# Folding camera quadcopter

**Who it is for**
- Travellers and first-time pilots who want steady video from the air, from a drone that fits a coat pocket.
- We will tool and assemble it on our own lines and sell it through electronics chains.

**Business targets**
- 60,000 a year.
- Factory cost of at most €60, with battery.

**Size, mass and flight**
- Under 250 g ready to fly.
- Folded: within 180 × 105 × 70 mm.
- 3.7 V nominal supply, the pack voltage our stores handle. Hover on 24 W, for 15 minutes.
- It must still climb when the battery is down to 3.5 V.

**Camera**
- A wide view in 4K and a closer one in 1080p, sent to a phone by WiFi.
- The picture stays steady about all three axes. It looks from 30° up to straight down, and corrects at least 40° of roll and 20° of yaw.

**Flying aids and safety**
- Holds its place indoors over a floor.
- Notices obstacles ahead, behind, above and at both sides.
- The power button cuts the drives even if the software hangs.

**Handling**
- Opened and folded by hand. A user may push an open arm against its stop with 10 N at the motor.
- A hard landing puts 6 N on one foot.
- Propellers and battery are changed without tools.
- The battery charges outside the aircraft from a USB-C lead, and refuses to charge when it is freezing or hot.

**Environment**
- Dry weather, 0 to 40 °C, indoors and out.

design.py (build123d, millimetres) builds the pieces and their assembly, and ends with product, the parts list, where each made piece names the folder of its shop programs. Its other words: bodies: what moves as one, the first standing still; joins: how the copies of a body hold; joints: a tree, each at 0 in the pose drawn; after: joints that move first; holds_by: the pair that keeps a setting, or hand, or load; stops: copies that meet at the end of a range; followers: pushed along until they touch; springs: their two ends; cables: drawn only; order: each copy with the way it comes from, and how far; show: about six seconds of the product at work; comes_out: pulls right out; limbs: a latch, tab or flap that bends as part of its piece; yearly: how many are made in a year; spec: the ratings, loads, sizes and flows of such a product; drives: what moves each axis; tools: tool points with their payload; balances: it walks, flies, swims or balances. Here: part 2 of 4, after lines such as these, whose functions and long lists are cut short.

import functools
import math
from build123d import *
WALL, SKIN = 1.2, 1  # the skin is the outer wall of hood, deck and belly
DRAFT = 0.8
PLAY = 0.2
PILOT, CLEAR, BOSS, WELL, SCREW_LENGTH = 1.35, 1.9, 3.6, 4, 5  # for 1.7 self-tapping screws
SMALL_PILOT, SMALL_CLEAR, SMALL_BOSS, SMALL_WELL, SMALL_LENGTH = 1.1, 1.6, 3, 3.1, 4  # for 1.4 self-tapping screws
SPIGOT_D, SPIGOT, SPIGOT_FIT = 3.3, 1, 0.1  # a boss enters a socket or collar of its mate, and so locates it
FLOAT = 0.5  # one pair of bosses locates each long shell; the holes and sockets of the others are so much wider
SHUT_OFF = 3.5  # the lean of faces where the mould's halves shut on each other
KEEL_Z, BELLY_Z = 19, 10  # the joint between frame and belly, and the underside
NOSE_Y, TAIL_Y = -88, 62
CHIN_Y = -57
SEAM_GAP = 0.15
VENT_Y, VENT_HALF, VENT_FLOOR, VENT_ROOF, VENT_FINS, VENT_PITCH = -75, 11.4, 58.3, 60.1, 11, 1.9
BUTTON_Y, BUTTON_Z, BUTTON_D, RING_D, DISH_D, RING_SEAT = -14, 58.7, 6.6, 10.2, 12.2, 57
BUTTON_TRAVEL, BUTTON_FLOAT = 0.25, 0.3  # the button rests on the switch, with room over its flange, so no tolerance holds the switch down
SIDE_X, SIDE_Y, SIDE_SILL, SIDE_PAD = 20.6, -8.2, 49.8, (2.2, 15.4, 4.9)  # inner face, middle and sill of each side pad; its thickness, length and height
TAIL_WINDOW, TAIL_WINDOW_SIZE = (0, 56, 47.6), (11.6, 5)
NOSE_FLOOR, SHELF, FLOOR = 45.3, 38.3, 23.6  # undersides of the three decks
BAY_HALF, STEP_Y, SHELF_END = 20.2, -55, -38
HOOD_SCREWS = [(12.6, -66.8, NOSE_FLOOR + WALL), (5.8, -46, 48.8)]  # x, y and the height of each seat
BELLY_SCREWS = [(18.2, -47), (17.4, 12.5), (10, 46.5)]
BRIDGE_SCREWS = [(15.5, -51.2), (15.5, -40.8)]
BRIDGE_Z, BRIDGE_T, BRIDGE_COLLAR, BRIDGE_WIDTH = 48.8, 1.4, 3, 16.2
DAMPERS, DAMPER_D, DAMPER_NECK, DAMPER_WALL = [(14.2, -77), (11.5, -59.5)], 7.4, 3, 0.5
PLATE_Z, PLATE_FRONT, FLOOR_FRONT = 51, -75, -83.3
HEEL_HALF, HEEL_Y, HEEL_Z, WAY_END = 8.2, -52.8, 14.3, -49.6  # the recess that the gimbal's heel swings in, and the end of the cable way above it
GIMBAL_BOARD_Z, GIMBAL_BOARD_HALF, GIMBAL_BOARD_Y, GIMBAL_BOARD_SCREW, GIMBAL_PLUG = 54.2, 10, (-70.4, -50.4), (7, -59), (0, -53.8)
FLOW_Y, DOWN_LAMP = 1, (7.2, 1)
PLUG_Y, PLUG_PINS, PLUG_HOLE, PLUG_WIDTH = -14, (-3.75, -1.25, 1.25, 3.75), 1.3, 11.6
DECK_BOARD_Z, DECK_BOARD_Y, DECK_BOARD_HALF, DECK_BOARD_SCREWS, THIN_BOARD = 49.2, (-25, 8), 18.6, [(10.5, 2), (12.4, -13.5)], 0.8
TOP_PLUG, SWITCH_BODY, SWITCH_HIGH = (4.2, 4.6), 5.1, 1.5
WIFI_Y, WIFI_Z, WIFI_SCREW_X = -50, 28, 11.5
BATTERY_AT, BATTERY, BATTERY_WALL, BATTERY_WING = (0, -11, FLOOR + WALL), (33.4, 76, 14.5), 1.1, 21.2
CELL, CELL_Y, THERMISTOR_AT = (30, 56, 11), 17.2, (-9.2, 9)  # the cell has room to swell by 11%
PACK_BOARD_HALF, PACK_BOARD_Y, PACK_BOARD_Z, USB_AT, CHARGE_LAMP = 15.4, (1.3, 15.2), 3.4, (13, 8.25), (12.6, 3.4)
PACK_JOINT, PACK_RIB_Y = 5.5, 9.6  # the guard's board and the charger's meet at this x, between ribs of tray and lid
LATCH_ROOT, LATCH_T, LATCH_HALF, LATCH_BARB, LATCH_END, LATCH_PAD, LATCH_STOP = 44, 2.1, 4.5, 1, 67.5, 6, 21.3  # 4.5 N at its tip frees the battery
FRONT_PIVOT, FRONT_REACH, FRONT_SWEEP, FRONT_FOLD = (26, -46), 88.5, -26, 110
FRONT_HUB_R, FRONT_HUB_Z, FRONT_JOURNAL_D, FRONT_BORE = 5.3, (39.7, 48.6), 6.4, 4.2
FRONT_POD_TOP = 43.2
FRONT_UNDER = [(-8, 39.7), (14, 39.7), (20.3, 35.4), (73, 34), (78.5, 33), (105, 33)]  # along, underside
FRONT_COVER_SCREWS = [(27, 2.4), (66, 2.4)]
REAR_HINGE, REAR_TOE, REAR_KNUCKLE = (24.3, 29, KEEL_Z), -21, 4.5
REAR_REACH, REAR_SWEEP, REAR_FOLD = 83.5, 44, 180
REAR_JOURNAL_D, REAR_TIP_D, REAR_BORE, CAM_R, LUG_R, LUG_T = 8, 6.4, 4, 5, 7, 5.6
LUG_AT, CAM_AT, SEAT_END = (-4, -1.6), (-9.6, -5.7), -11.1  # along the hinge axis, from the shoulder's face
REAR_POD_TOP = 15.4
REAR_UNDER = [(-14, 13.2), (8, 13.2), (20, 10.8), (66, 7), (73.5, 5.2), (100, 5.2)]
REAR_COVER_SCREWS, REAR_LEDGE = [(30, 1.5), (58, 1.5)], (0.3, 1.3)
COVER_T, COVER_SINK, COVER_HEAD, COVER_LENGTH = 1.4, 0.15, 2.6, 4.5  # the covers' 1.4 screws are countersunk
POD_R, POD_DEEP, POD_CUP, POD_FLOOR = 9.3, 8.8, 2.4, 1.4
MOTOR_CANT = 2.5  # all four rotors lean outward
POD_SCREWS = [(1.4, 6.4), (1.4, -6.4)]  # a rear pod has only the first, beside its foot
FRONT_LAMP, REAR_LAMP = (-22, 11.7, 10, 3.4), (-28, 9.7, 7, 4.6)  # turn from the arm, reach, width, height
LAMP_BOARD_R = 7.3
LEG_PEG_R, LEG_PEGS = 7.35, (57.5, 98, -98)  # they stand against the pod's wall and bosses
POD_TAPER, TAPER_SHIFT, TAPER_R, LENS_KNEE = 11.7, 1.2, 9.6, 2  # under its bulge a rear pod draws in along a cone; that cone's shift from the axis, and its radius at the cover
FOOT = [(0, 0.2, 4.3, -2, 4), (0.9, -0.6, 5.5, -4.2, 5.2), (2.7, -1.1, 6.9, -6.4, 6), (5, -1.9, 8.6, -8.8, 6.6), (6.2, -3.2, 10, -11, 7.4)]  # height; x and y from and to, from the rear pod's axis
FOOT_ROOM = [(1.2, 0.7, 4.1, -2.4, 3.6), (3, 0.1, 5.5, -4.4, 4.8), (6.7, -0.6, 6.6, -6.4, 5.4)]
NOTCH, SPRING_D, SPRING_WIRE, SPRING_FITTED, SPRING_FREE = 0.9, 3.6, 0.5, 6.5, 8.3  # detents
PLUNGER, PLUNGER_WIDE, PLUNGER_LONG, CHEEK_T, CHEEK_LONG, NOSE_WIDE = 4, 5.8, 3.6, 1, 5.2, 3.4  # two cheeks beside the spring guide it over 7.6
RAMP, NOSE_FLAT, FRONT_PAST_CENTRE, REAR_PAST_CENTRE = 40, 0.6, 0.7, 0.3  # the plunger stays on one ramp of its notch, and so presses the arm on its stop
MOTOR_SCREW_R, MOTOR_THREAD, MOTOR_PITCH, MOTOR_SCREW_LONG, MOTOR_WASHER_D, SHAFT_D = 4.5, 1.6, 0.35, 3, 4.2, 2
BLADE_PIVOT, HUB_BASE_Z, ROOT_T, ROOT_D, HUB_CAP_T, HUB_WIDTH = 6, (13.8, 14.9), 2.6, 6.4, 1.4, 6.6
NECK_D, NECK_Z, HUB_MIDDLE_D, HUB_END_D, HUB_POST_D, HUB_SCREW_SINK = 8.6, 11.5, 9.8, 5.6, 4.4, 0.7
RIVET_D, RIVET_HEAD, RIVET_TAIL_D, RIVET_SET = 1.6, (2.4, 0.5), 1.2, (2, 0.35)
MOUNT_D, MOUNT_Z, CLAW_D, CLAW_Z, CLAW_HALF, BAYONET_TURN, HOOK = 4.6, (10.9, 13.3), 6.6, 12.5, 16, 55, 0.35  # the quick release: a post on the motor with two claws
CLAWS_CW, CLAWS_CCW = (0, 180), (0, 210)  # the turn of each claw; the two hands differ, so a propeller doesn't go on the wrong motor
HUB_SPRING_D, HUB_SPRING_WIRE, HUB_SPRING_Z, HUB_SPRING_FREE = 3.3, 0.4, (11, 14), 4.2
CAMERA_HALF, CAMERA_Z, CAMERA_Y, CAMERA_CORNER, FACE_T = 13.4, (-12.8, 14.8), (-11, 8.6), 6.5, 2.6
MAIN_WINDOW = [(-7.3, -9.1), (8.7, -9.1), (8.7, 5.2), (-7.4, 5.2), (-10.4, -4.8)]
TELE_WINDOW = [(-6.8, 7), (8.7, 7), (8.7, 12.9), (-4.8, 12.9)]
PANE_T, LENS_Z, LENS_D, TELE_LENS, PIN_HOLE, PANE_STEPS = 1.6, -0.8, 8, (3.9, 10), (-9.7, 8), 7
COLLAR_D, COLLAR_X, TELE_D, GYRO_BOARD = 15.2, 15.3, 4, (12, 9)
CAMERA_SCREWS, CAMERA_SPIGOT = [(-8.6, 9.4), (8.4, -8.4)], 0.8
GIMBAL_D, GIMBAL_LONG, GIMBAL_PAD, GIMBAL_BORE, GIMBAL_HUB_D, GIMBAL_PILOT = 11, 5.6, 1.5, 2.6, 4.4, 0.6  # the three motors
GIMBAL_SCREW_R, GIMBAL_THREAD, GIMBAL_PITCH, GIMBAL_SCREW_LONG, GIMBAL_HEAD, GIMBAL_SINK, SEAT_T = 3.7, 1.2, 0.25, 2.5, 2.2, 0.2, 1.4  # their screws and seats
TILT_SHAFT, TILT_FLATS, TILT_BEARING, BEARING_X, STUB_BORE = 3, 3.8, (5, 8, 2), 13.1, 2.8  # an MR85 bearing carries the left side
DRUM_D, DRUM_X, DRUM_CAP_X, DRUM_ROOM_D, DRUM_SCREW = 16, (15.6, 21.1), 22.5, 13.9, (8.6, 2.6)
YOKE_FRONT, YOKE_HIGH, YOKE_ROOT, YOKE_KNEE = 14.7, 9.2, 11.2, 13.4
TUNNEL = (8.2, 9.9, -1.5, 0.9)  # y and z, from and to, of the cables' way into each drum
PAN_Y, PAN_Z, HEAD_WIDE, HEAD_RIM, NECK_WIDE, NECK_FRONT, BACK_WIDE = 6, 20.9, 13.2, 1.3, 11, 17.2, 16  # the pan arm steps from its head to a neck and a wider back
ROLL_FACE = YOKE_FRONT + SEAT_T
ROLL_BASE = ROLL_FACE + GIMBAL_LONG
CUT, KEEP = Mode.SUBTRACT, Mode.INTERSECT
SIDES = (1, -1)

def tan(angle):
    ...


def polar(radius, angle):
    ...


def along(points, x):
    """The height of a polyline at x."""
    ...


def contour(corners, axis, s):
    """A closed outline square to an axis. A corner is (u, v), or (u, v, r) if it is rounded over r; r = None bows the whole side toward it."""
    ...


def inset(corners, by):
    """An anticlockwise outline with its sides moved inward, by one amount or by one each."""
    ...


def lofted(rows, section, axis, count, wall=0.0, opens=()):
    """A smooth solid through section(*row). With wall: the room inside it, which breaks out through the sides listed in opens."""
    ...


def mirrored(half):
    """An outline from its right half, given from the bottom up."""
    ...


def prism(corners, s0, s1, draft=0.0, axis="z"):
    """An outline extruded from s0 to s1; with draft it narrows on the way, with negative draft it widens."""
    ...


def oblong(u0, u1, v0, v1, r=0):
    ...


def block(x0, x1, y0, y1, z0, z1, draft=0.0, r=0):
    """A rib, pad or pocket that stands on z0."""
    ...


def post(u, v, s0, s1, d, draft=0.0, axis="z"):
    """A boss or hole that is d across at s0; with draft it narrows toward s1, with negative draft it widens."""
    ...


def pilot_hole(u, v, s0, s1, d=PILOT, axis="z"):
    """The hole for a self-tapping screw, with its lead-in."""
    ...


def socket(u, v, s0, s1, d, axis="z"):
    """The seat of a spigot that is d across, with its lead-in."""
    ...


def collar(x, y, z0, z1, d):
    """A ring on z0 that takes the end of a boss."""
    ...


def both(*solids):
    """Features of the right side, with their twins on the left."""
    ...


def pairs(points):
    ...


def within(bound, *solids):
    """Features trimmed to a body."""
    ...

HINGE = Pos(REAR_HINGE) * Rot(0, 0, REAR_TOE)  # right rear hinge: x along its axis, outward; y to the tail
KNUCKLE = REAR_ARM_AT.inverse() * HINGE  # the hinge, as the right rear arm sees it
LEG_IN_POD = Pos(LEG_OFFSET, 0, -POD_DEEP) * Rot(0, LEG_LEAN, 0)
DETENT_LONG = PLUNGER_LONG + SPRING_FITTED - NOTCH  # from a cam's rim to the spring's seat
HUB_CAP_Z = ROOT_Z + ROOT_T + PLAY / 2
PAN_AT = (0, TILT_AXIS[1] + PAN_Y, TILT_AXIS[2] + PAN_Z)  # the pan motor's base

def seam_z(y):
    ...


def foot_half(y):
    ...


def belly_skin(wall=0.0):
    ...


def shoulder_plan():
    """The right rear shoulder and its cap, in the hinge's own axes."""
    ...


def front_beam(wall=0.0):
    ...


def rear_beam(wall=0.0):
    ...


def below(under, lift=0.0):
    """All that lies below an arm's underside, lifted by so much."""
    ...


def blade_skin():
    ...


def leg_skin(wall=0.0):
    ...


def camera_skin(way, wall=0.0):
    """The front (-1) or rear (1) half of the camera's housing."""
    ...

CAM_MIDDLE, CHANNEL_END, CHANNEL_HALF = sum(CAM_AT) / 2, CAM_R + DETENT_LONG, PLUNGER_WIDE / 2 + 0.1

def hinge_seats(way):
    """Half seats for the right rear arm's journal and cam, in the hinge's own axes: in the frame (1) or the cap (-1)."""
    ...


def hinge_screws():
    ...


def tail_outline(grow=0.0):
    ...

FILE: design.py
def make_vent_grille():
    with BuildPart() as grille:
        with BuildSketch():
            with Locations((0, 3.1)):
                Rectangle(2 * VENT_HALF - 0.35, WALL)
            with Locations((0, 1.5)), GridLocations(VENT_PITCH, 0, VENT_FINS, 1):
                Rectangle(0.8, 2.8)
        extrude(amount=-3)
    return grille.part


def make_side_window():
    """One dark pad a side, a little proud of the deck."""
    thick, long, high = SIDE_PAD
    with BuildPart() as window:
        with BuildSketch(Plane.XZ):
            Polygon((-0.5, 0), (thick + 0.5, 0), (thick + 0.5, high - 2.9), (thick - 0.8, high - 1.1), (0.3, high), (-0.5, high), align=None)
        extrude(amount=long, both=True)
        side = [(0, long / 2), (thick - 0.8, long / 2), (thick, long / 2 - 1.8, 1)]
        add(prism([(c[0], -c[1], *c[2:]) for c in side] + side[::-1], 0, high + 0.1, 0.6), mode=KEEP)
    return window.part


def make_tail_window():
    with BuildPart() as window:
        add(Pos(0, -TAIL_WINDOW[1]) * prism(tail_outline(), 0, 3))
        split(bisect_by=Plane(origin=(0, 0, 1.5), z_dir=(0, tan(10), 1)), keep=Keep.BOTTOM)
    return window.part


def make_light_ring():
    top, bore = BUTTON_Z - RING_SEAT - 0.1, BUTTON_D + 0.3
    with BuildPart() as ring:
        with BuildSketch(Plane.XZ):
            Polygon((bore / 2, -1), (DISH_D / 2 + 0.6, -1), (DISH_D / 2 + 0.6, 0), (RING_D / 2, 0), (RING_D / 2, top - 0.3), (RING_D / 2 - 0.3, top), (bore / 2, top), align=None)
        revolve(axis=Axis.Z)
        with BuildSketch(Plane.XY.offset(top)):
            with PolarLocations(RING_D / 2 - 0.8, 4, 45):
                Rectangle(3, 0.5)
        extrude(amount=-0.3, mode=CUT)
    return ring.part


def make_button():
    flange, stem = RING_SEAT - 1 - BUTTON_FLOAT - BUTTON_Z, DECK_BOARD_Z + THIN_BOARD + SWITCH_HIGH - BUTTON_Z
    r = BUTTON_D / 2
    with BuildPart() as button:
        with BuildSketch(Plane.XZ):
            Polygon((0, 0), (0, stem), (0.9, stem), (1, -1.2), (r - 1.1, -1.2), (r - 1, flange - 1), (r + 0.9, flange - 1), (r + 0.9, flange), (r, flange), (r - 0.05, -0.3), (r - 0.35, 0), align=None)
        revolve(axis=Axis.Z)
    return button.part


def cap_notches():
    """The belly's openings for the two hinge caps."""
    plan = shoulder_plan()
    return both(HINGE * prism(inset([plan[0], (9, plan[0][1]), (9, 14.4), *plan[5:]], -SEAM_GAP), 0, BELLY_Z - KEEL_Z - 1, 1))


def screw_seat(x, y, more=0.0):
    """Under a spigot of the frame: its socket, the screw's hole and the well."""
    return [socket(x, y, KEEL_Z, KEEL_Z - SPIGOT, SPIGOT_D + more), post(x, y, KEEL_Z - 3, KEEL_Z, CLEAR + more), post(x, y, BELLY_Z - 1, KEEL_Z - SPIGOT - WALL, WELL + 0.1, DRAFT)]


def chin_notch(grow=0.0):
    """The belly's opening for the gimbal's heel."""
    return prism(mirrored([(HEEL_HALF + 0.6 + grow, HEEL_Z - grow), (HEEL_HALF + 2.2 + grow, KEEL_Z + 0.1)]), CHIN_Y - 2, HEEL_Y + 2, axis="y")


def channel_recess():
    """The hinge cap's room for the walls of the plunger's channel."""
    return block(-16, LUG_AT[0] - 0.15, CAM_R + 0.4, CHANNEL_END + 1.52, 0, -CHANNEL_HALF, DRAFT)


@functools.cache
def make_hinge_cap_right():
    """The lower half of the right rear arm's bearing."""
    lug, deep, rib = (LUG_AT[0] - 0.3, LUG_AT[1] + 0.3), BELLY_Z + WALL - KEEL_Z, CAM_MIDDLE - 0.6
    with BuildPart() as cap:
        add(HINGE * prism(shoulder_plan(), 0, BELLY_Z - KEEL_Z, 1))
        add(prism([(5, BELLY_Z), (25, BELLY_Z, 2), (32, 15), (32, KEEL_Z), (5, KEEL_Z)], 0, 70, axis="y"), mode=KEEP)
        add([HINGE * pocket for pocket in (*hinge_seats(-1), post(0, 0, *lug, 2 * LUG_R + 0.8, axis="x") & block(*lug, -9, 9, 0, -8, DRAFT),
                                           channel_recess(), block(CAM_AT[0] - 0.1, CAM_AT[1] + 0.1, 0, CAM_R + 1, 0, -CHANNEL_HALF),
                                           prism([(SEAT_END + 1, 6.6), (rib, 6.6), (rib, CHANNEL_END + 0.8), (SEAT_END - 1.2, CHANNEL_END + 0.8)], -CHANNEL_HALF, deep, DRAFT),
                                           block(rib + WALL, lug[0] - 1, 6.6, CHANNEL_END + 0.8, -CHANNEL_HALF, deep, DRAFT))], mode=CUT)
        add([hole for place in hinge_screws() for hole in screw_seat(*place)], mode=CUT)
    return cap.part


def make_hinge_cap_left():
    with BuildPart() as cap:
        add(make_hinge_cap_right())
        mirror(about=Plane.YZ, mode=Mode.REPLACE)
    return cap.part


@functools.cache
def make_belly():
    inside = BELLY_Z + SKIN
    lamp_x, lamp_y = DOWN_LAMP
    with BuildPart() as belly:
        add(belly_skin())
        add(belly_skin(SKIN), mode=CUT)
        add([*cap_notches(), chin_notch()], mode=CUT)
        add(block(-LATCH_HALF - 1.8, LATCH_HALF + 1.8, TAIL_Y - SKIN + 0.05, TAIL_Y - 0.05, KEEL_Z, LATCH_STOP))  # keeps the latch from being bent too far
        wells = [post(x, y, BELLY_Z - 1, KEEL_Z, WELL + 2.2, DRAFT) for x, y in BELLY_SCREWS]
        collars = [post(x, y, inside - 0.5, inside + 2.8, 7.4) for x, y in ((lamp_x, lamp_y),)]
        add(within(belly_skin(WALL / 2) & block(-30, 30, -70, 70, 0, KEEL_Z), *both(*wells, *collars, block(11, 12.2, CHIN_Y - 1, STEP_Y + 2.4, BELLY_Z, KEEL_Z, DRAFT))))
        add(both(*[hole for place in BELLY_SCREWS for hole in screw_seat(*place, FLOAT * (place != BELLY_SCREWS[1]))], post(lamp_x, lamp_y, BELLY_Z - 1, KEEL_Z, 5.2)), mode=CUT)
        with BuildSketch(Plane.XY.offset(BELLY_Z - 1)):
            with Locations((0, FLOW_Y)):
                Circle(2.4)
            with Locations((0, -27)), GridLocations(4.4, 10, 6, 4):
                SlotOverall(7, 1.5, rotation=90)
            with Locations((0, 26)), GridLocations(4.4, 10, 4, 3):
                SlotOverall(7, 1.5, rotation=90)
        extrude(amount=WALL + 1.2, mode=CUT)
    return belly.part


def wall_plan(behind):
    """The line of the intake wall, so far behind its face, from left to right."""
    half = [(HEEL_HALF - 0.3 + behind / 2, HEEL_Y + behind), (HEEL_HALF + 1.1 + behind / 2, STEP_Y + 0.4 + behind), (40, STEP_Y + 0.4 + behind)]
    return [(-x, y) for x, y in half[::-1]] + half


def make_intake_wall():
    """The back of the camera bay, dished for the gimbal's heel. It stands in the frame's grooves and carries the WiFi module; its apron closes the belly's notch."""
    with BuildPart() as wall:
        with BuildSketch(Plane.XZ.offset(-STEP_Y)):
            Polygon(*mirrored([(HEEL_HALF - 0.6, HEEL_Z + 0.2), (HEEL_HALF - 0.4, KEEL_Z - 2), (HEEL_HALF + 1.6, KEEL_Z), (BAY_HALF - 0.1, KEEL_Z), (BAY_HALF - 0.3, SHELF)]), align=None)
            with Locations((0, WIFI_Z - 0.6)), GridLocations(2.6, 0, 5, 1):
                SlotOverall(16, 1.3, rotation=90, mode=CUT)
        extrude(amount=-5)
        add(prism(wall_plan(0) + wall_plan(WALL)[::-1], 0, 50), mode=KEEP)
        add(both(block(13, BAY_HALF - 1.4, STEP_Y - 0.3, STEP_Y + 0.6, KEEL_Z + 1, 27.5), post(WIFI_SCREW_X, WIFI_Z, STEP_Y + 1, WIFI_Y, SMALL_BOSS + 0.4, DRAFT, "y")))
        add(both(pilot_hole(WIFI_SCREW_X, WIFI_Z, WIFI_Y, WIFI_Y - 3.8, SMALL_PILOT, "y")), mode=CUT)
    return wall.part


def make_hinge_bridge():
    """Upper bearings of both front arms, and the lids of their plunger channels."""
    px, py = FRONT_PIVOT
    with BuildPart() as bridge:
        with BuildSketch(Plane.XY.offset(BRIDGE_Z)):
            with Locations((0, py)):
                SlotCenterToCenter(2 * px, FRONT_JOURNAL_D + 2.2)
                RectangleRounded(2 * px - 6, BRIDGE_WIDTH, 3)
        extrude(amount=BRIDGE_T)
        add(both(*[block(px - FRONT_HUB_R - DETENT_LONG + 0.3, px - FRONT_HUB_R - 0.4, py + s * 1.2, py + s * 2.4, BRIDGE_Z + 0.5, SHELF + WALL + PLUNGER + 0.25, DRAFT) for s in SIDES],
                 collar(*BRIDGE_SCREWS[1], BRIDGE_Z, BRIDGE_Z - SPIGOT, BOSS - 0.05)))
        add([block(2.65 - px, px - 2.65, y - 0.6, y + 0.6, BRIDGE_Z + 0.5, BRIDGE_Z + BRIDGE_COLLAR) for y in (py - 2.7, py + 2.7)])
        add(both(post(px, py, BRIDGE_Z, BRIDGE_Z + BRIDGE_COLLAR, FRONT_JOURNAL_D + 2.2)))
        holes = [(FRONT_PIVOT, FRONT_JOURNAL_D + PLAY), (HOOD_SCREWS[1][:2], BOSS + 0.3), *[(place, CLEAR) for place in BRIDGE_SCREWS]]
        add([post(s * x, y, BRIDGE_Z - 1, BRIDGE_Z + BRIDGE_COLLAR + 1, d) for (x, y), d in holes for s in SIDES], mode=CUT)
    return bridge.part


def make_detent_plunger():
    """Its nose points along +x from the spring's seat. Nose, cheeks and cam are fitted with silicone grease."""
    half, inner = PLUNGER_WIDE / 2, PLUNGER_WIDE / 2 - CHEEK_T
    shoulder = PLUNGER_LONG - (NOSE_WIDE - NOSE_FLAT) / 2 * tan(RAMP)
    side = [(0, inner), (-CHEEK_LONG, inner), (-CHEEK_LONG, half - 0.25), (0.4 - CHEEK_LONG, half), (shoulder - 0.3, half), (shoulder, half - 0.3), (shoulder, NOSE_WIDE / 2), (PLUNGER_LONG, NOSE_FLAT / 2)]
    with BuildPart() as plunger:
        with BuildSketch():
            Polygon(*[(x, -y) for x, y in side], *side[::-1], align=None)
        extrude(amount=PLUNGER / 2, both=True)
    return plunger.part


def make_detent_spring():
    with BuildPart() as spring:
        with BuildSketch():
            Circle(SPRING_D / 2)
            Circle(SPRING_D / 2 - SPRING_WIRE, mode=CUT)
        extrude(amount=SPRING_FITTED)
    return spring.part


# ================================================================ the battery
def pack_outline(grow=0.0):
    return oblong(-BATTERY[0] / 2 - grow, BATTERY[0] / 2 + grow, -grow, BATTERY[1] + grow, max(2 + grow, 0.4))


def pack_ports(top, grow=0.0):
    """The notches for the power socket and for the USB-C socket (8.94 x 3.26)."""
    sill, half = PACK_BOARD_Z + THIN_BOARD - 0.1, PLUG_WIDTH / 2 - 0.6 + grow
    return [block(-half, half, -1, BATTERY_WALL + 0.3, sill, top, -SHUT_OFF),
            block(BATTERY[0] / 2 - BATTERY_WALL - 0.3, BATTERY[0], USB_AT[1] - 4.65 - grow, USB_AT[1] + 4.65 + grow, sill, top, -SHUT_OFF)]


def make_battery_tray():
    wide, long, high = BATTERY
    rim, floor, bulkhead = high - BATTERY_WALL, BATTERY_WALL - 0.5, PACK_BOARD_Y[1] + 0.05
    with BuildPart() as tray:
        add(prism(pack_outline(), rim, 0, 0.6))
        rows = [(rim, 0), (BATTERY_WALL + 0.6, 0.12), (BATTERY_WALL + 0.18, 0.3), (BATTERY_WALL, 0.72)]  # the room, eased into its floor
        add(Solid.make_loft([contour(inset(pack_outline(-BATTERY_WALL), by), "z", z) for z, by in rows], ruled=True), mode=CUT)
        # the boards lie on ledges between the walls and a bulkhead, which takes the plug's push and shields the cell
        add([block(-wide / 2 + 0.5, wide / 2 - 0.5, bulkhead, bulkhead + 1.25, floor, rim - 0.7, 0.6), *both(block(PACK_BOARD_HALF - 0.7, wide / 2 - 0.7, 0.7, bulkhead + 0.5, floor, PACK_BOARD_Z)),
             block(PACK_JOINT - 0.6, PACK_JOINT + 0.6, PACK_RIB_Y - 2, bulkhead + 0.5, floor, PACK_BOARD_Z)])
        add([*pack_ports(high), block(-5, THERMISTOR_PADS[0][0] + 1, bulkhead - 1, bulkhead + 2, PACK_BOARD_Z + 3.5, high, -DRAFT), prism([(-1, -0.1), (-1, 1.05), (2.2, -0.1)], -20, 20, axis="x")], mode=CUT)  # ports, the leads' way, and a lead-in
        with BuildSketch(Plane.XY.offset(-1)):  # vents under the charger, and a hole for its lamp
            with Locations((10.4, 9.2)), GridLocations(2.6, 0, 3, 1):
                SlotOverall(8, 1.2, rotation=90)
            with Locations(CHARGE_LAMP):
                Circle(0.8)
        extrude(amount=BATTERY_WALL + 1.1, mode=CUT)
        add([block(x - 0.75, x + 0.75, long - 0.8, long + (0.7 if abs(x) > LATCH_HALF else 2.8), rim, LATCH_BARB + 0.5, 0.6) for x in range(-12, 13, 3)])  # finger grip; its middle ribs roof the latch
        add(both(block(wide / 2 - 0.7, BATTERY_WING, TAIL_Y - BATTERY_AT[1] + 0.1, TAIL_Y - BATTERY_AT[1] + 1.5, rim, 0, 0.6)))  # wings close the tail, and the fingers pull on them
    return tray.part

def make_battery_lid():
    high, rim = BATTERY[2], BATTERY[2] - BATTERY_WALL
    sill = PACK_BOARD_Z + THIN_BOARD
    with BuildPart() as lid:
        add(prism(pack_outline(), rim, high))
        add(block(-foot_half(TAIL_Y), foot_half(TAIL_Y), TAIL_Y - BATTERY_AT[1] + 0.1, TAIL_Y - BATTERY_AT[1] + 1.5, rim, seam_z(TAIL_Y) - BATTERY_AT[2], DRAFT))
        add(prism(pack_outline(-BATTERY_WALL - 0.1), rim, rim - 0.5))
        add([prism(pack_outline(-BATTERY_WALL - 1.1), rim, rim - 0.6), block(-20, 20, PACK_BOARD_Y[1], CELL_Y + CELL[1] + 0.6, rim, rim - 0.6)], mode=CUT)  # no lip lies over the cell
        # tabs close the ports; they and two ribs hold the boards down
        power_port, usb_port = pack_ports(high, -0.05)
        add([power_port & block(-12, 12, 0.05, BATTERY_WALL + 0.2, rim, sill + 6.6),
             usb_port & block(BATTERY[0] / 2 - BATTERY_WALL - 0.2, BATTERY[0] / 2 - 0.05, 2, 14.5, rim, sill + 3.5, DRAFT),
             *both(block(PACK_JOINT - 0.7, PACK_JOINT + 0.7, PACK_RIB_Y - 1, PACK_RIB_Y + 1, rim, sill, 0.6))])
    return lid.part


# ================================================================ arms, legs and propellers (right side; the left is its mirror image)
def motor_seat(sweep):
    """From the middle of a pod's rim to its motor's mounting face."""
    return Rot(0, 0, -sweep) * Rot(0, MOTOR_CANT, 0) * Rot(0, 0, sweep) * Pos(0, 0, -POD_CUP)


def lamp_notch(lamp, grow=0.0):
    turn, reach, wide, high = lamp
    lean = SHUT_OFF if lamp == FRONT_LAMP else 0
    half = wide / 2 + grow + 3 * tan(lean)
    return Rot(0, 0, turn) * block(LAMP_BOARD_R - 1 - 3 * tan(lean), reach + 2, -half, half, -POD_DEEP - 3, high - POD_DEEP + grow, lean)


def pod_body():
    return post(0, 0, -POD_DEEP - 3, 1, 2 * POD_R + 0.3, DRAFT)


def pod_cone():
    """A rear pod draws in along it, from its bulge down into its foot."""
    return Rot(0, 0, REAR_LAMP[0]) * post(-TAPER_SHIFT, 0, -POD_DEEP - 7, 2, 2 * (TAPER_R - 7 * tan(POD_TAPER)), -POD_TAPER)


def hollow_pod(reach, top, sweep, lamp, screws, bound=None):
    """Features of a motor pod: the cup, the floor with its screw holes and wire window, the lamp's notch and the screws' bosses inside."""
    here = Pos(reach, 0, top)
    seat = here * motor_seat(sweep)
    room = post(0, 0, -POD_DEEP - 4, 0, 2 * (POD_R - WALL) + 0.4, DRAFT) - motor_seat(sweep) * post(0, 0, -POD_FLOOR, 9, 30)
    room = room & bound if bound else room
    cup = post(0, 0, 1, -POD_CUP - 1, 2 * (POD_R - WALL) + 0.1, DRAFT) & motor_seat(sweep) * post(0, 0, 0, 9, 30)
    add([here * room, here * cup, seat * post(0, 0, POD_CUP, 12, 2 * POD_R + 0.5, -20), here * lamp_notch(lamp, 0.05)], mode=CUT)
    add([here * post(x, y, -POD_CUP - 0.9, -POD_DEEP, SMALL_BOSS + 0.4, DRAFT) for x, y in screws])
    add([here * block(x - 0.6, x + 0.6, y, math.copysign(POD_R - 0.8, y), -POD_CUP - 0.9, -POD_DEEP, DRAFT) for x, y in screws])
    add([*[here * pilot_hole(x, y, -POD_DEEP, -POD_DEEP + 4.2, SMALL_PILOT) for x, y in screws],
         *[seat * post(*polar(MOTOR_SCREW_R, a), -POD_FLOOR - 0.1, 0.1, MOTOR_THREAD + PLAY) for a in (0, 120, 240)],
         seat * post(0, 0, -POD_FLOOR - 0.1, 0.1, 3), here * block(-7.6, -4.2, -2, 2, -POD_CUP - 2.2, -POD_CUP + 1, r=1)], mode=CUT)


def cover_bosses(beam, under, screws):
    """Bosses beside the wire channel, for the cover's screws."""
    add(within(beam(WALL / 2), *[post(s, y, along(under, s) + 0.5, 55, SMALL_BOSS, -DRAFT) for s, y in screws]))
    add([pilot_hole(s, y, along(under, s) + COVER_T - 0.1, along(under, s) + COVER_SINK + COVER_LENGTH + 0.7, SMALL_PILOT) for s, y in screws], mode=CUT)


def countersink(x, y, z):
    """The seat of a cover's screw, in an underside at z."""
    return post(x, y, z - 0.3, z + COVER_SINK + 0.55, COVER_HEAD + 2 * (COVER_SINK + 0.3), 45)


def cover_holes(places):
    add([hole for x, y, z in places for hole in (post(x, y, z - 0.2, z + 3, SMALL_CLEAR), countersink(x, y, z))], mode=CUT)


def notch(radius, middle):
    """A detent's notch in a cam's rim, on its +x side. Its middle lies beside the plunger, which turns the cam toward the other side."""
    apex = radius - NOTCH - (NOSE_FLAT / 2 + abs(middle)) * tan(RAMP)
    return [(apex + abs(y) * tan(RAMP), middle + y) for y in (-0.15, -3, 3, 0.15)]


FRONT_COVER_FROM, FRONT_CHANNEL_TOP = FRONT_HUB_R + 1.2, 45.6


@functools.cache
def make_front_arm_right():
    low, high = FRONT_HUB_Z
    turn, reach, wide, lens_high = FRONT_LAMP
    pod = Pos(FRONT_REACH, 0, FRONT_POD_TOP)
    with BuildPart() as arm:
        add(front_beam())
        add([post(0, 0, low - 1, high, 2 * FRONT_HUB_R + 0.04, DRAFT), pod * pod_body()])
        brow = [(-POD_DEEP - 2, reach, wide / 2 + 1.2), (lens_high - POD_DEEP + 0.3, reach - 0.2, wide / 2 + 1), (-3.4, reach - 1.3, wide / 2 + 0.3), (-1, POD_R - 0.9, wide / 2 - 1.6)]
        add(pod * Rot(0, 0, turn) * lofted(brow, lambda z, x, half: [(4, -half - 1.6), (x, -half, 2), (x, half, 2), (4, half + 1.6)], "z", 8))
        # the wire channel, with thick walls at the root and a pad under its pocket
        plan = [(FRONT_COVER_FROM, 2.7), (20, 2.7), (24, 5), (FRONT_REACH - POD_R - 0.4, 9)]
        channel = front_beam(WALL) & prism([(s, -y) for s, y in plan] + plan[::-1], 30, 52, DRAFT)
        add([channel - block(0, 16, -9, 9, FRONT_CHANNEL_TOP, 55), block(0, 9, -1.6, 1.6, low - 2, FRONT_CHANNEL_TOP, DRAFT),
             block(FRONT_REACH - 12, FRONT_REACH - 6, -3, 3, 30, FRONT_POD_TOP - POD_CUP - POD_FLOOR - 0.5, DRAFT)], mode=CUT)
        cover_bosses(front_beam, FRONT_UNDER, FRONT_COVER_SCREWS)
        add([below(FRONT_UNDER), below(FRONT_UNDER, COVER_T) & block(FRONT_COVER_FROM, 110, -30, 30, 0, 60)], mode=CUT)
        hollow_pod(FRONT_REACH, FRONT_POD_TOP, FRONT_SWEEP, FRONT_LAMP, POD_SCREWS)
        add(prism([(7, -3.4, 0.8), (15.5, -2.4, 1.6), (7, 3.6, 0.8)], high + 1, FRONT_CHANNEL_TOP + WALL, 3), mode=CUT)
        # hollow journal and detent notches
        add([post(0, 0, high, BRIDGE_Z + BRIDGE_COLLAR - 0.3, FRONT_JOURNAL_D), post(0, 0, BRIDGE_Z + BRIDGE_COLLAR - 0.3, BRIDGE_Z + BRIDGE_COLLAR, FRONT_JOURNAL_D, 45)])
        add([post(0, 0, low - 1, FRONT_CHANNEL_TOP, FRONT_BORE + 0.12, DRAFT), post(0, 0, FRONT_CHANNEL_TOP, 53, FRONT_BORE - 0.1, -0.6),
             post(0, 0, BRIDGE_Z + BRIDGE_COLLAR, BRIDGE_Z + BRIDGE_COLLAR - 0.5, FRONT_BORE + 0.6, 35),
             *[Rot(0, 0, 180 - FRONT_SWEEP - fold) * prism(notch(FRONT_HUB_R, side * FRONT_PAST_CENTRE), low - 0.5, high + 0.1, -0.6) for fold, side in zip((0, FRONT_FOLD), SIDES)]], mode=CUT)
    return arm.part


def make_front_arm_left():
    with BuildPart() as arm:
        add(make_front_arm_right())
        mirror(about=Plane.XZ, mode=Mode.REPLACE)
    return arm.part


@functools.cache
def make_front_cover_right():
    with BuildPart() as cover:
        add(front_beam())
        add(below(FRONT_UNDER, COVER_T), mode=KEEP)
        add([below(FRONT_UNDER), block(-9, FRONT_COVER_FROM + 0.1, -9, 9, 0, 60), post(FRONT_REACH, 0, 0, 60, 2 * POD_R + 0.6)], mode=CUT)
        add([block(s, s + 6, y - 0.6, y + 0.6, along(FRONT_UNDER, s) + 0.6, along(FRONT_UNDER, s) + COVER_T + 1.2) for s in (36, 54) for y in (-2.8, 2.8)])
        cover_holes([(s, y, along(FRONT_UNDER, s)) for s, y in FRONT_COVER_SCREWS])
    return cover.part


def make_front_cover_left():
    with BuildPart() as cover:
        add(make_front_cover_right())
        mirror(about=Plane.XZ, mode=Mode.REPLACE)
    return cover.part


def make_leg():
    """It stands along z; its flange closes the pod."""
    flange = LEG_IN_POD.inverse() * Pos(0, 0, -POD_DEEP)
    with BuildPart() as leg:
        add(leg_skin())
        add(flange * post(0, 0, -COVER_T, 0, 2 * POD_R + 0.25))
        add([leg_skin(1), flange * post(0, 0, 0, 9, 30)], mode=CUT)
        add([post(at.X, at.Y, at.Z - 0.3, at.Z + 1.4, 1.6, 8) for turn in LEG_PEGS for at in [(flange * Pos(polar(LEG_PEG_R, turn))).position]])
        for x, y in POD_SCREWS:
            at = (flange * Pos(x, y, -COVER_T / 2)).position
            add([post(at.X, at.Y, at.Z - 2, at.Z + 2, SMALL_CLEAR + 0.15), flange * countersink(x, y, -COVER_T)], mode=CUT)
    return leg.part


def knuckle_body():
    return KNUCKLE * (prism([(-5.4, -7), (5.4, -7), (5.2, 5.4, 4), (-5.2, 5.4, 4)], 0, 10, axis="x") & block(PLAY - 0.15, 2 * REAR_KNUCKLE, -7, 7, -7, 7, DRAFT, r=2.5))


@functools.cache
def make_rear_arm_right():
    turn, reach, wide, lens_high = REAR_LAMP
    pod = Pos(REAR_REACH, 0, REAR_POD_TOP)
    with BuildPart() as arm:
        add(rear_beam())
        add([knuckle_body(), pod * pod_body()])
        add(pod * (Rot(0, 0, turn) * block(0, 15, -15, 15, -POD_DEEP - 4, -3) - pod_cone()), mode=CUT)
        bulge = [(lens_high - POD_DEEP - 0.3, reach, wide / 2 - 0.05), (-3, reach - 0.1, wide / 2 - 0.15), (-2.1, reach - 0.4, wide / 2 - 0.5), (-1.5, POD_R - 0.7, wide / 2 - 1.2)]
        add(pod * Rot(0, 0, turn) * Solid.make_loft([contour([(POD_R - 1.8, -half), (x, -half, 1.2), (x, half, 1.2), (POD_R - 1.8, half)], "z", z) for z, x, half in bulge], ruled=True))
        add(KNUCKLE * prism([(-9, -9), (PLAY + 0.1, -9), (PLAY, 0), (PLAY + 0.1, 9), (-9, 9)], -12, 12, axis="y"), mode=CUT)
        # journal, stop lug and cam
        add([KNUCKLE * solid for solid in (post(0, 0, CAM_AT[1], 1, REAR_JOURNAL_D, axis="x"), post(0, 0, CAM_AT[1], CAM_AT[0], 2 * CAM_R, DRAFT, "x"),
                                           post(0, 0, CAM_AT[0], SEAT_END, REAR_TIP_D, axis="x"), post(0, 0, SEAT_END, SEAT_END - 0.4, REAR_TIP_D, 45, "x"),
                                           block(*LUG_AT, 0, 9, -LUG_T / 2, LUG_T / 2) & post(0, 0, -9, 0, 2 * LUG_R, axis="x"))])
        add([KNUCKLE * Rot(fold, 0, 0) * prism(notch(CAM_R, -side * REAR_PAST_CENTRE), CAM_AT[1] + 0.01, CAM_AT[0] - 0.1, -0.6, "x") for fold, side in zip((0, REAR_FOLD), SIDES)], mode=CUT)
        # the wire channel, with thick walls at the root, and the bore with its inner end eased for the wires
        plan = [(1, 2.4), (16, 2.4), (26, 3.1), (REAR_REACH - POD_R - 0.4, 9)]
        add([rear_beam(WALL) & prism([(s, -y) for s, y in plan] + plan[::-1], 4, 30, DRAFT),
             KNUCKLE * block(1.9, 2 * REAR_KNUCKLE - 1.9, -3.6, 2.4, -8, 3, DRAFT, r=2), KNUCKLE * post(0, 0, SEAT_END - 1, 3.5, REAR_BORE + 0.3, 0.6, "x"),
             KNUCKLE * post(0, 0, SEAT_END - 0.4, SEAT_END + 0.2, REAR_BORE + 0.8, 30, "x"), block(REAR_REACH - 12, REAR_REACH - 6, -2.4, 2.4, 0, REAR_POD_TOP - POD_CUP - POD_FLOOR - 0.5, DRAFT)], mode=CUT)
        cover_bosses(rear_beam, REAR_UNDER, REAR_COVER_SCREWS)
        add(below(REAR_UNDER, COVER_T) - KNUCKLE * block(-20, 0, -20, 20, -20, 20), mode=CUT)
        hollow_pod(REAR_REACH, REAR_POD_TOP, REAR_SWEEP, REAR_LAMP, POD_SCREWS[:1], Rot(0, 0, turn) * post(-TAPER_SHIFT, 0, -POD_DEEP - 5, 1, 2 * (TAPER_R - SKIN), DRAFT))
    return arm.part


def make_rear_arm_left():
    with BuildPart() as arm:
        add(make_rear_arm_right())
        mirror(about=Plane.XZ, mode=Mode.REPLACE)
    return arm.part


def foot_body(rows, count):
    return Rot(0, 0, -REAR_SWEEP) * lofted(rows, lambda z, *plan: oblong(*plan, 4.5), "z", count)


@functools.cache
def make_rear_cover_right():
    """It closes the wire channel and the pod, whose outer side runs on down into a broad foot."""
    sole, rim, pod = REAR_UNDER[-1][1], REAR_POD_TOP - POD_DEEP, Pos(REAR_REACH, 0)
    bowl = post(0, 0, rim, sole, 2 * POD_R + 0.2, 38) + (foot_body(FOOT, 14) & post(0, 0, rim, -1, 2 * POD_R + 0.1, 4))
    with BuildPart() as cover:
        add([rear_beam(), knuckle_body()])
        add(below(REAR_UNDER, COVER_T), mode=KEEP)
        add([below(REAR_UNDER), KNUCKLE * block(-9, PLAY + 0.1, -12, 12, -12, 12)], mode=CUT)
        add(pod * (bowl & Pos(0, 0, REAR_POD_TOP) * pod_cone()))
        add(pod * foot_body(FOOT_ROOM, 6), mode=CUT)
        add([block(s, s + 5, y - 0.6, y + 0.6, along(REAR_UNDER, s) + 0.5, along(REAR_UNDER, s) + COVER_T + 1) for s, y in ((38, 1.85), (47, -1.85))])
        cover_holes([(s, y, along(REAR_UNDER, s)) for s, y in REAR_COVER_SCREWS] + [(REAR_REACH + x, y, sole) for x, y in POD_SCREWS[:1]])
    return cover.part


def make_rear_cover_left():
    with BuildPart() as cover:
        add(make_rear_cover_right())
        mirror(about=Plane.XZ, mode=Mode.REPLACE)
    return cover.part


def make_front_lamp_lens():
    """It looks along +x from the pod's axis; the lamp board is glued across its two legs."""
    _, reach, wide, high = FRONT_LAMP
    section = lambda z, by, half: contour([(LAMP_BOARD_R + by, -half), (reach - by, -half, 1.2), (reach - by, half, 1.2), (LAMP_BOARD_R + by, half)], "z", z)
    with BuildPart() as lens:
        add(Solid.make_loft([section(z, z * tan(DRAFT), wide / 2 - z * tan(SHUT_OFF)) for z in (0, high)], ruled=True))
        add(block(LAMP_BOARD_R - 1, reach - 1.4, -2.2, 2.2, -0.1, high + 0.1, -DRAFT), mode=CUT)
    return lens.part


def make_rear_lamp_lens():
    """The lower half of the pod's bulge; below its knee it falls back toward the foot."""
    _, reach, wide, high = REAR_LAMP
    rows = [(0, 0.03, 0.7), (LENS_KNEE, 0, 0), (high, 0.04, 0.04)]  # height; drawn in all round, and at the face
    section = lambda z, by, face: contour([(LAMP_BOARD_R + by, by - wide / 2), (reach - face, by - wide / 2, 1.2), (reach - face, wide / 2 - by, 1.2), (LAMP_BOARD_R + by, wide / 2 - by)], "z", z)
    with BuildPart() as lens:
        add(Solid.make_loft([section(*row) for row in rows], ruled=True))
        add([block(LAMP_BOARD_R - 1, reach - 1.45, -2.2, 2.2, LENS_KNEE, z, -DRAFT) for z in (-0.1, high + 0.1)], mode=CUT)
    return lens.part


@functools.cache
def make_blade_ccw():
    with BuildPart() as blade:
        add(blade_skin())
        Cylinder(ROOT_D / 2, ROOT_T)
        Hole((RIVET_D + 0.12) / 2)
    return blade.part


def make_blade_cw():
    with BuildPart() as blade:
        add(make_blade_ccw())
        mirror(about=Plane.XZ, mode=Mode.REPLACE)
    return blade.part


def sectors(d, start, end, z0, z1, claws):
    """Two sectors of a ring round the motor's post, between two angles, one for each claw."""
    ring = post(0, 0, z0, z1, d) - post(0, 0, z0, z1, MOUNT_D + 0.1)
    return [ring & prism([(0, 0), *[polar(d, turn + a) for a in (start, (start + end) / 2, end)]], z0, z1) for turn in claws]


def bayonet_windows(claws):
    """The claws' way from where they come in, over the hooks, to their pockets; it is cored from above."""
    d, half, top = CLAW_D + PLAY, CLAW_HALF + 2, HUB_BASE_Z[1] + 0.1
    return sectors(d, 90 - BAYONET_TURN - half, 90, CLAW_Z + HOOK, top, claws) + sectors(d, 90 - half, 90 + half, CLAW_Z, top, claws)


def hub_base(claws):
    """Its neck is pushed down over the motor's post and turned; the spring then lifts two pockets on to the claws, which drive it either way."""
    (low, top), middle, end = HUB_BASE_Z, HUB_MIDDLE_D / 2, HUB_END_D / 2
    flank = math.degrees(math.acos((middle - end) / BLADE_PIVOT))
    (x0, y0), (x1, y1) = polar(middle, flank), polar(end, flank)
    with BuildPart() as hub:
        with BuildSketch(Plane.XY.offset(low)):
            Polygon(*mirrored([(x0, -y0), (BLADE_PIVOT + x1, -y1), (BLADE_PIVOT + x1, y1), (x0, y0)]), align=None)
            Circle(middle)
            with GridLocations(2 * BLADE_PIVOT, 0, 2, 1):
                Circle(end)
        extrude(amount=top - low)
        add([Solid.make_cone(NECK_D / 2, middle - 0.1, low - NECK_Z, Plane.XY.offset(NECK_Z)), post(0, 0, top, HUB_CAP_Z, HUB_POST_D)])
        with Locations((0, 0, top)), GridLocations(2 * BLADE_PIVOT, 0, 2, 1):
            Hole((RIVET_TAIL_D + 0.1) / 2)
        add([socket(0, 0, NECK_Z, HUB_SPRING_Z[1], MOUNT_D), pilot_hole(0, 0, HUB_CAP_Z, NECK_Z, SMALL_PILOT)], mode=CUT)
        add(bayonet_windows(claws) + sectors(CLAW_D + PLAY, 88 - BAYONET_TURN - CLAW_HALF, 92 - BAYONET_TURN + CLAW_HALF, NECK_Z - 0.1, low, claws), mode=CUT)
    return hub.part


def make_hub_base_cw():
    return hub_base(CLAWS_CW)


def make_hub_base_ccw():
    return hub_base(CLAWS_CCW)


def make_hub_cap():
    with BuildPart() as cap:
        with BuildSketch():
            Rectangle(2 * BLADE_PIVOT, HUB_WIDTH - 0.9)
            with GridLocations(BLADE_PIVOT, 0, 3, 1):
                Circle(HUB_WIDTH / 2)
            fillet([corner for corner in vertices() if abs(corner.Y) > 1], 3)
        extrude(amount=HUB_CAP_T)
        fillet(cap.faces().sort_by(Axis.Z)[-1].edges(), 0.4)
        with Locations((0, 0, HUB_CAP_T)):
            CounterBoreHole(SMALL_CLEAR / 2, SMALL_WELL / 2 + 0.2, HUB_SCREW_SINK)
            with GridLocations(2 * BLADE_PIVOT, 0, 2, 1):
                CounterBoreHole((RIVET_D + 0.1) / 2, RIVET_HEAD[0] / 2 + 0.08, RIVET_HEAD[1])
    return cap.part


RIVET_Z = HUB_CAP_Z + HUB_CAP_T - RIVET_HEAD[1]  # the underside of its head


def rivet_profile(*tail):
    """Its half section, from the end of its tail round to the middle of its head."""
    (head_d, head_t), step = RIVET_HEAD, HUB_BASE_Z[1] - RIVET_Z
    return [*tail, (RIVET_TAIL_D / 2, step), (RIVET_D / 2, step), (RIVET_D / 2, 0), (head_d / 2, 0), (head_d / 2, head_t - 0.15), (head_d / 2 - 0.15, head_t), (0, head_t)]


def make_blade_rivet():
    """A shoulder rivet, drawn as set under the hub's base. The blade turns on its shoulder, and its 27 N press the nylon with 7 MPa."""
    (set_d, set_t), under = RIVET_SET, HUB_BASE_Z[0] - RIVET_Z
    with BuildPart() as rivet:
        with BuildSketch(Plane.XZ):
            Polygon(*rivet_profile((0, under - set_t), (set_d / 2, under - set_t), (set_d / 2, under), (RIVET_TAIL_D / 2, under)), align=None)
        revolve(axis=Axis.Z)
    return rivet.part


def make_hub_spring():
    """It presses the propeller up on to the claws with 5 N."""
    with BuildPart() as spring:
        with BuildSketch():
            Circle(HUB_SPRING_D / 2)
            Circle(HUB_SPRING_D / 2 - HUB_SPRING_WIRE, mode=CUT)
        extrude(amount=HUB_SPRING_Z[1] - HUB_SPRING_Z[0])
    return spring.part


# ================================================================ the camera and its gimbal
def rounded(corners, r=0.9):
    return [(*c, r) for c in corners]


def camera_seats():
    """On the right the tilt motor's shaft is clamped by its flats; on the left lies the bearing."""
    bore, rim, _ = TILT_BEARING
    return [post(0, 0, 10, 30, GIMBAL_HUB_D + 0.04, axis="x") & block(0, 40, -TILT_FLATS / 2, TILT_FLATS / 2, -9, 9), post(0, 0, -10, -30, rim - 1, axis="x"), post(0, 0, -BEARING_X, -30, rim + 0.02, axis="x")]


def camera_half(way):
    """Features that both halves share: the shell, and half a collar and seat on each side."""
    add(camera_skin(way))
    add(camera_skin(way, WALL), mode=CUT)
    collar = post(0, 0, CAMERA_HALF - 0.8, COLLAR_X - 0.25, COLLAR_D, axis="x") + Solid.make_cone(COLLAR_D / 2, GIMBAL_HUB_D / 2 - 0.5, 0.25, Plane.YZ.offset(COLLAR_X - 0.25))
    add(both(collar & block(0, 20, 0, 20 * way, -20, 20)))
    add(camera_seats(), mode=CUT)


def gate_rooms():
    """Behind the face, they take the stubs of the panes' gates."""
    edge, sill, y = MAIN_WINDOW[1][0], TELE_WINDOW[0][1], CAMERA_Y[0] + 0.5
    return [prism(oblong(*plan), y, y + FACE_T, -DRAFT, "y") for plan in ((edge - 0.6, edge + 0.7, LENS_Z - 1.6, LENS_Z + 1.6), (-2.6, 0.6, sill - 0.7, sill + 0.6))]


@functools.cache
def make_camera_front():
    face, back = CAMERA_Y[0], CAMERA_Y[0] + FACE_T
    with BuildPart() as shell:
        camera_half(-1)
        add(prism([(-8.4, -10.3, 1.5), (10.4, -10.3, 2.5), (10.4, 6.8), (9.6, 13.6, 1.5), (-5.6, 13.6, 1), (-11.6, -5.2, 1.5)], face + 0.1, face - 0.3, 25, "y"))
        add(prism(oblong(-7.4, 11.4, MAIN_WINDOW[2][1] + 0.2, TELE_WINDOW[0][1] - 0.2, 0.5), face + 0.1, face - 0.55, 25, "y"))
        add([prism(rounded(inset(window, -0.05)), face - 1, face + PANE_T, axis="y") for window in (MAIN_WINDOW, TELE_WINDOW)], mode=CUT)
        add([prism(rounded(inset(MAIN_WINDOW, 0.05), 0.8), face + 0.15, face - 0.31, -45, "y"), post(*PIN_HOLE, face - 1, face + 0.4, 0.6, axis="y"), post(0, LENS_Z, face, 0, LENS_D + PLAY, axis="y"),
             post(*TELE_LENS, face, 0, TELE_D + PLAY, axis="y"), *gate_rooms()], mode=CUT)
        # bosses
        add([post(x, z, back - 0.3, 0, SMALL_BOSS + 0.4, DRAFT, "y") + post(x, z, 0, CAMERA_SPIGOT, SMALL_BOSS - 0.1, axis="y") for x, z in CAMERA_SCREWS])
        add([pilot_hole(x, z, CAMERA_SPIGOT, -3.8, SMALL_PILOT, "y") for x, z in CAMERA_SCREWS], mode=CUT)
    return shell.part


@functools.cache
def make_camera_back():
    back, (wide, high) = CAMERA_Y[1], GYRO_BOARD
    with BuildPart() as shell:
        camera_half(1)
        # the screw wells, and two ribs between which the gyro's board is glued
        corner = prism(oblong(CAMERA_SCREWS[1][0] - 2, 15, CAMERA_SCREWS[1][1] + 1.6, -15), back, 0, DRAFT, "y")
        ribs = [prism(oblong(-wide / 4, wide / 4, s * (high / 2 + 0.1), s * (high / 2 + 1)), back - 0.6, back - WALL - THIN_BOARD, axis="y") for s in SIDES]
        add(within(camera_skin(1, WALL / 2), corner, *[post(x, z, back, 0, SMALL_WELL + 2.3, DRAFT, "y") for x, z in CAMERA_SCREWS]) + ribs)
        add([hole for x, z in CAMERA_SCREWS for hole in (post(x, z, back + 1, CAMERA_SPIGOT + 1, SMALL_WELL + 0.3, DRAFT, "y"), post(x, z, -1, 3, SMALL_CLEAR, axis="y"),
                                                         socket(x, z, 0, CAMERA_SPIGOT, SMALL_BOSS - 0.1, "y"))], mode=CUT)
    return shell.part


def make_main_pane():
    """A dark, polished window with a stepped hood round the lens."""
    face = CAMERA_Y[0]
    with BuildPart() as pane:
        add(prism(rounded(MAIN_WINDOW), face, face + PANE_T, axis="y"))
        for step in range(1, PANE_STEPS + 1):
            add(prism(rounded(inset(MAIN_WINDOW, 0.2 + 0.35 * step), 1 + 0.8 * step), face - 1, face + 0.08 * step, axis="y"), mode=CUT)
        add(post(0, LENS_Z, face + 1, face + 0.1, LENS_D + 1.6, 20, "y"))
        add(post(0, LENS_Z, face - 1, 0, LENS_D + PLAY, axis="y"), mode=CUT)
    return pane.part


def make_tele_pane():
    """The upper window; the tele lens stands in its recess."""
    face, (x, z) = CAMERA_Y[0], TELE_LENS
    with BuildPart() as pane:
        add(prism(rounded(TELE_WINDOW), face, face + PANE_T, axis="y"))
        add([prism(oblong(x - 3, x + 3, z - 2.3, z + 2.3, 2), face - 1, face + 0.55, axis="y"), post(x, z, face, 0, TELE_D + 0.1, axis="y")], mode=CUT)
    return pane.part


def motor_holes():
    """For a gimbal motor's two screws, in a seat that lies under z = 0 and bears on the motor with its top."""
    return [hole for s in SIDES for hole in (post(s * GIMBAL_SCREW_R, 0, 0.2, -SEAT_T, GIMBAL_THREAD + PLAY),
                                             post(s * GIMBAL_SCREW_R, 0, -SEAT_T - 0.3, GIMBAL_SINK - SEAT_T + 0.5, GIMBAL_HEAD + 2 * (GIMBAL_SINK + 0.3), 45))]


# The gimbal's motors, from the tilt axis: z runs from the base's seat to the rotor's, and TURNED leads from the one to the other
PAN_MOTOR, ROLL_MOTOR, TILT_MOTOR = Pos(0, PAN_Y, PAN_Z), Pos(0, ROLL_BASE, 0) * Rot(90, 0, 0), Pos(DRUM_X[1], 0, 0) * Rot(0, -90, 0)
TURNED = Pos(0, 0, GIMBAL_LONG) * Rot(180, 0, 0)


def tunnel_mouth():
    """Where the cables pass from the right bow into the drum."""
    y0, y1, z0, z1 = TUNNEL
    return prism(oblong(y0, y1 - 0.08, z0 + 0.08, z1 - 0.08), DRUM_X[0] + WALL, DRUM_X[0] - 1, axis="x")


@functools.cache
def make_yoke():
    """The roll motor turns it. The right drum houses the tilt motor; the left carries the camera's bearing on a hollow stub, which the camera's cables pass."""
    (inner, outer), (bore, _, wide), floor = DRUM_X, TILT_BEARING, DRUM_X[0] + WALL
    outside, inside = [(outer + 0.3, 2), (outer + 0.3, YOKE_ROOT - 0.2), (YOKE_KNEE + 1.4, ROLL_FACE - 0.08, 4)], [(YOKE_KNEE, YOKE_FRONT, 4), (inner + 0.35, YOKE_ROOT + 0.2), (inner + 0.35, 2)]
    bow = mirrored(outside) + mirrored(inside[::-1])[::-1]
    with BuildPart() as yoke:
        with BuildSketch(Plane.XY):
            Polygon((inner, 0), (outer, 0), (outer, DRUM_D / 2), (inner + 0.25, DRUM_D / 2), (inner, bore / 2 + 0.8), align=None)
        revolve(axis=Axis.X)
        mirror(about=Plane.YZ)
        add([prism(bow, 0, side * YOKE_HIGH / 2, 0.6) for side in SIDES])
        add(both(block(outer, 30, -20, 20, -20, 20)), mode=CUT)
        # the roll motor's seat, the stub, and the drums' rooms with their tunnels
        add([block(-GIMBAL_D / 2, GIMBAL_D / 2, ROLL_FACE - 0.5, ROLL_FACE, -2.9, 2.9), post(0, 0, -inner, -BEARING_X - wide, bore + 0.7, axis="x"),
             post(0, 0, -inner, -BEARING_X - 0.2, bore - 0.02, axis="x"), post(0, 0, -BEARING_X - 0.2, -BEARING_X + 0.1, bore - 0.02, 45, "x")])
        add(both(post(0, 0, outer, floor, DRUM_ROOM_D, DRAFT, "x"), prism(oblong(5, *TUNNEL[1:]), outer, floor, DRAFT, "x"), tunnel_mouth(),
                 pilot_hole(*DRUM_SCREW, outer, floor + 0.2, SMALL_PILOT, "x")), mode=CUT)
        add([post(0, 0, floor, inner - 1, GIMBAL_D + 0.6, axis="x"), post(0, 0, -floor, -10, STUB_BORE, 0.6, "x"),
             *[ROLL_MOTOR * TURNED * hole for hole in (*motor_holes(), post(0, 0, 0.1, -SEAT_T - 0.5, GIMBAL_HUB_D + 0.1))]], mode=CUT)
    return yoke.part


def drum_cap():
    """Features that both caps share: the lid, a spigot with a gap for the cables, and the tail that covers the tunnel."""
    rim = DRUM_X[1]
    lid = Solid.revolve(Face(contour([(rim, 0), (DRUM_CAP_X, 0), (DRUM_CAP_X, DRUM_D / 2 - 1.1), (rim + 0.6, DRUM_D / 2), (rim, DRUM_D / 2)], "z", 0)), 360, Axis.X)
    spigot = post(0, 0, rim, rim - 0.8, DRUM_ROOM_D - 0.15, 8, "x") - post(0, 0, rim, rim - 1, GIMBAL_D + 0.1, -8, "x") - block(0, 30, 0, 9, *TUNNEL[2:])
    add([lid, spigot, prism([(3, -YOKE_HIGH / 2), (YOKE_ROOT, -YOKE_HIGH / 2, 2), (YOKE_ROOT, YOKE_HIGH / 2, 2), (3, YOKE_HIGH / 2)], rim, DRUM_CAP_X, 6, "x")])
    add([Pos(DRUM_CAP_X, *DRUM_SCREW) * Rot(0, -90, 0) * hole for hole in (post(0, 0, -0.2, 3, SMALL_CLEAR), countersink(0, 0, 0))], mode=CUT)


def make_drum_cap_right():
    """The tilt motor's base is screwed to it."""
    with BuildPart() as cap:
        drum_cap()
        add([TILT_MOTOR * hole for hole in motor_holes()], mode=CUT)
    return cap.part


def make_drum_cap_left():
    with BuildPart() as cap:
        drum_cap()
        mirror(about=Plane.YZ, mode=Mode.REPLACE)
    return cap.part


def neck_room(grow=0.0):
    """The pan arm's neck is open behind, and the cables lie in it."""
    back, low, top, half = ROLL_BASE + SEAT_T, GIMBAL_D / 2 + 1.6 - grow, PAN_Z - SEAT_T - 0.3 + grow, NECK_WIDE / 2 - WALL + grow
    front = NECK_FRONT + WALL - grow
    return prism([(front, low + 0.1), (back + 1, low), (back + 1, top), (front - 3.6, top - 0.15), (front, top - 4.2)], -9, 9, axis="x") & prism(oblong(-half, half, 0, 30), back + 1, 0, 0.6, "y")


def head_slot():
    """The cables' way under the pan motor."""
    return block(-GIMBAL_BORE / 2, GIMBAL_BORE / 2, PAN_Y - 3, NECK_FRONT + 0.6, PAN_Z - SEAT_T - 0.6, PAN_Z + HEAD_RIM + 1, r=1)


@functools.cache
def make_pan_arm():
    """The stepped block over the camera. The pan motor stands in its head, and the roll motor in the cup at its foot."""
    back, front, under, cup = ROLL_BASE + SEAT_T, PAN_Y - HEAD_WIDE / 2, PAN_Z - SEAT_T, GIMBAL_D + 2.8
    head = prism([(front, under + 1), (front + 2.4, under + 0.03), (back, under - 0.2), (back, PAN_Z), (PAN_Y + 7.8, PAN_Z), (PAN_Y + 6.6, PAN_Z + HEAD_RIM), (front, PAN_Z + HEAD_RIM)], -9, 9, axis="x")
    neck = prism([(NECK_FRONT, 2), (back, 2), (back, under + 0.5), (NECK_FRONT - 4.9, under + 0.5), (NECK_FRONT, under - 5)], -9, 9, axis="x")
    with BuildPart() as arm:
        add(head & prism(mirrored([(HEAD_WIDE / 2 - 0.05, front, 2.5), (HEAD_WIDE / 2 + 0.2, back)]), 0, 30))
        add([neck & prism(oblong(-NECK_WIDE / 2, NECK_WIDE / 2, -5, 30), back, 0, 0.6, "y"), post(0, 0, back, NECK_FRONT, cup, DRAFT, "y"),
             prism(mirrored([(cup / 2 - 1, 2), (BACK_WIDE / 2, 8, 2), (BACK_WIDE / 2, PAN_Z, 1)]), back, ROLL_BASE + PLAY, axis="y")])
        # the motors' seats and the cables' way
        add([PAN_MOTOR * solid for solid in (socket(0, 0, HEAD_RIM, 0, GIMBAL_D), *motor_holes())], mode=CUT)
        add([ROLL_MOTOR * solid for solid in (post(0, 0, 0, 1, GIMBAL_D + 0.1), post(0, 0, 1, 1.25, GIMBAL_D + 0.1, -45), post(0, 0, 1.25, GIMBAL_LONG, GIMBAL_D + 0.6, -DRAFT), *motor_holes())], mode=CUT)
        add([neck_room(), head_slot(), prism(oblong(-GIMBAL_BORE / 2, GIMBAL_BORE / 2, -GIMBAL_BORE / 2, GIMBAL_D / 2 + 3, 1), back, ROLL_BASE, axis="y")], mode=CUT)
    return arm.part

def pan_well(grow=0.0):
    """The sunk seat of the damper plate, which the pan motor's rotor hangs from."""
    return Pos(PAN_AT[:2]) * block(-5.3 - grow, 5.3 + grow, -2.5 - grow, 2.5 + grow, PLATE_Z + WALL, PAN_AT[2] + GIMBAL_LONG + SEAT_T * (1 - grow), DRAFT, 1.5 + grow)


def make_damper_plate():
    (front_x, front_y), (rear_x, rear_y), ear = *DAMPERS, DAMPER_NECK / 2 + 1.6
    with BuildPart() as plate:
        with BuildSketch(Plane.XY.offset(PLATE_Z)):
            Polygon(*mirrored([(front_x - ear, PLATE_FRONT), (front_x - ear, front_y - ear), (front_x + ear, front_y - ear), (rear_x + ear, rear_y + ear)]), align=None)
            fillet([corner for corner in vertices() if abs(corner.Y - PLATE_FRONT) > 1], 2.6)
            with Locations(pairs(DAMPERS)):
                Circle(DAMPER_NECK / 2, mode=CUT)
            with Locations(pairs([(HOOD_SCREWS[0][0] + 2, HOOD_SCREWS[0][1])])):
                RectangleRounded(10, 6, 2.9, mode=CUT)
        extrude(amount=WALL)
        add([pan_well(1), *both(post(*GIMBAL_BOARD_SCREW, PLATE_Z + WALL, GIMBAL_BOARD_Z, SMALL_BOSS + 0.1))])
        add([pan_well(), *both(pilot_hole(*GIMBAL_BOARD_SCREW, GIMBAL_BOARD_Z, PLATE_Z - 0.1, SMALL_PILOT)),
             *[Pos(PAN_AT) * TURNED * hole for hole in (*motor_holes(), post(0, 0, 0.1, -SEAT_T - 0.1, GIMBAL_HUB_D + 0.1))]], mode=CUT)
    return plate.part
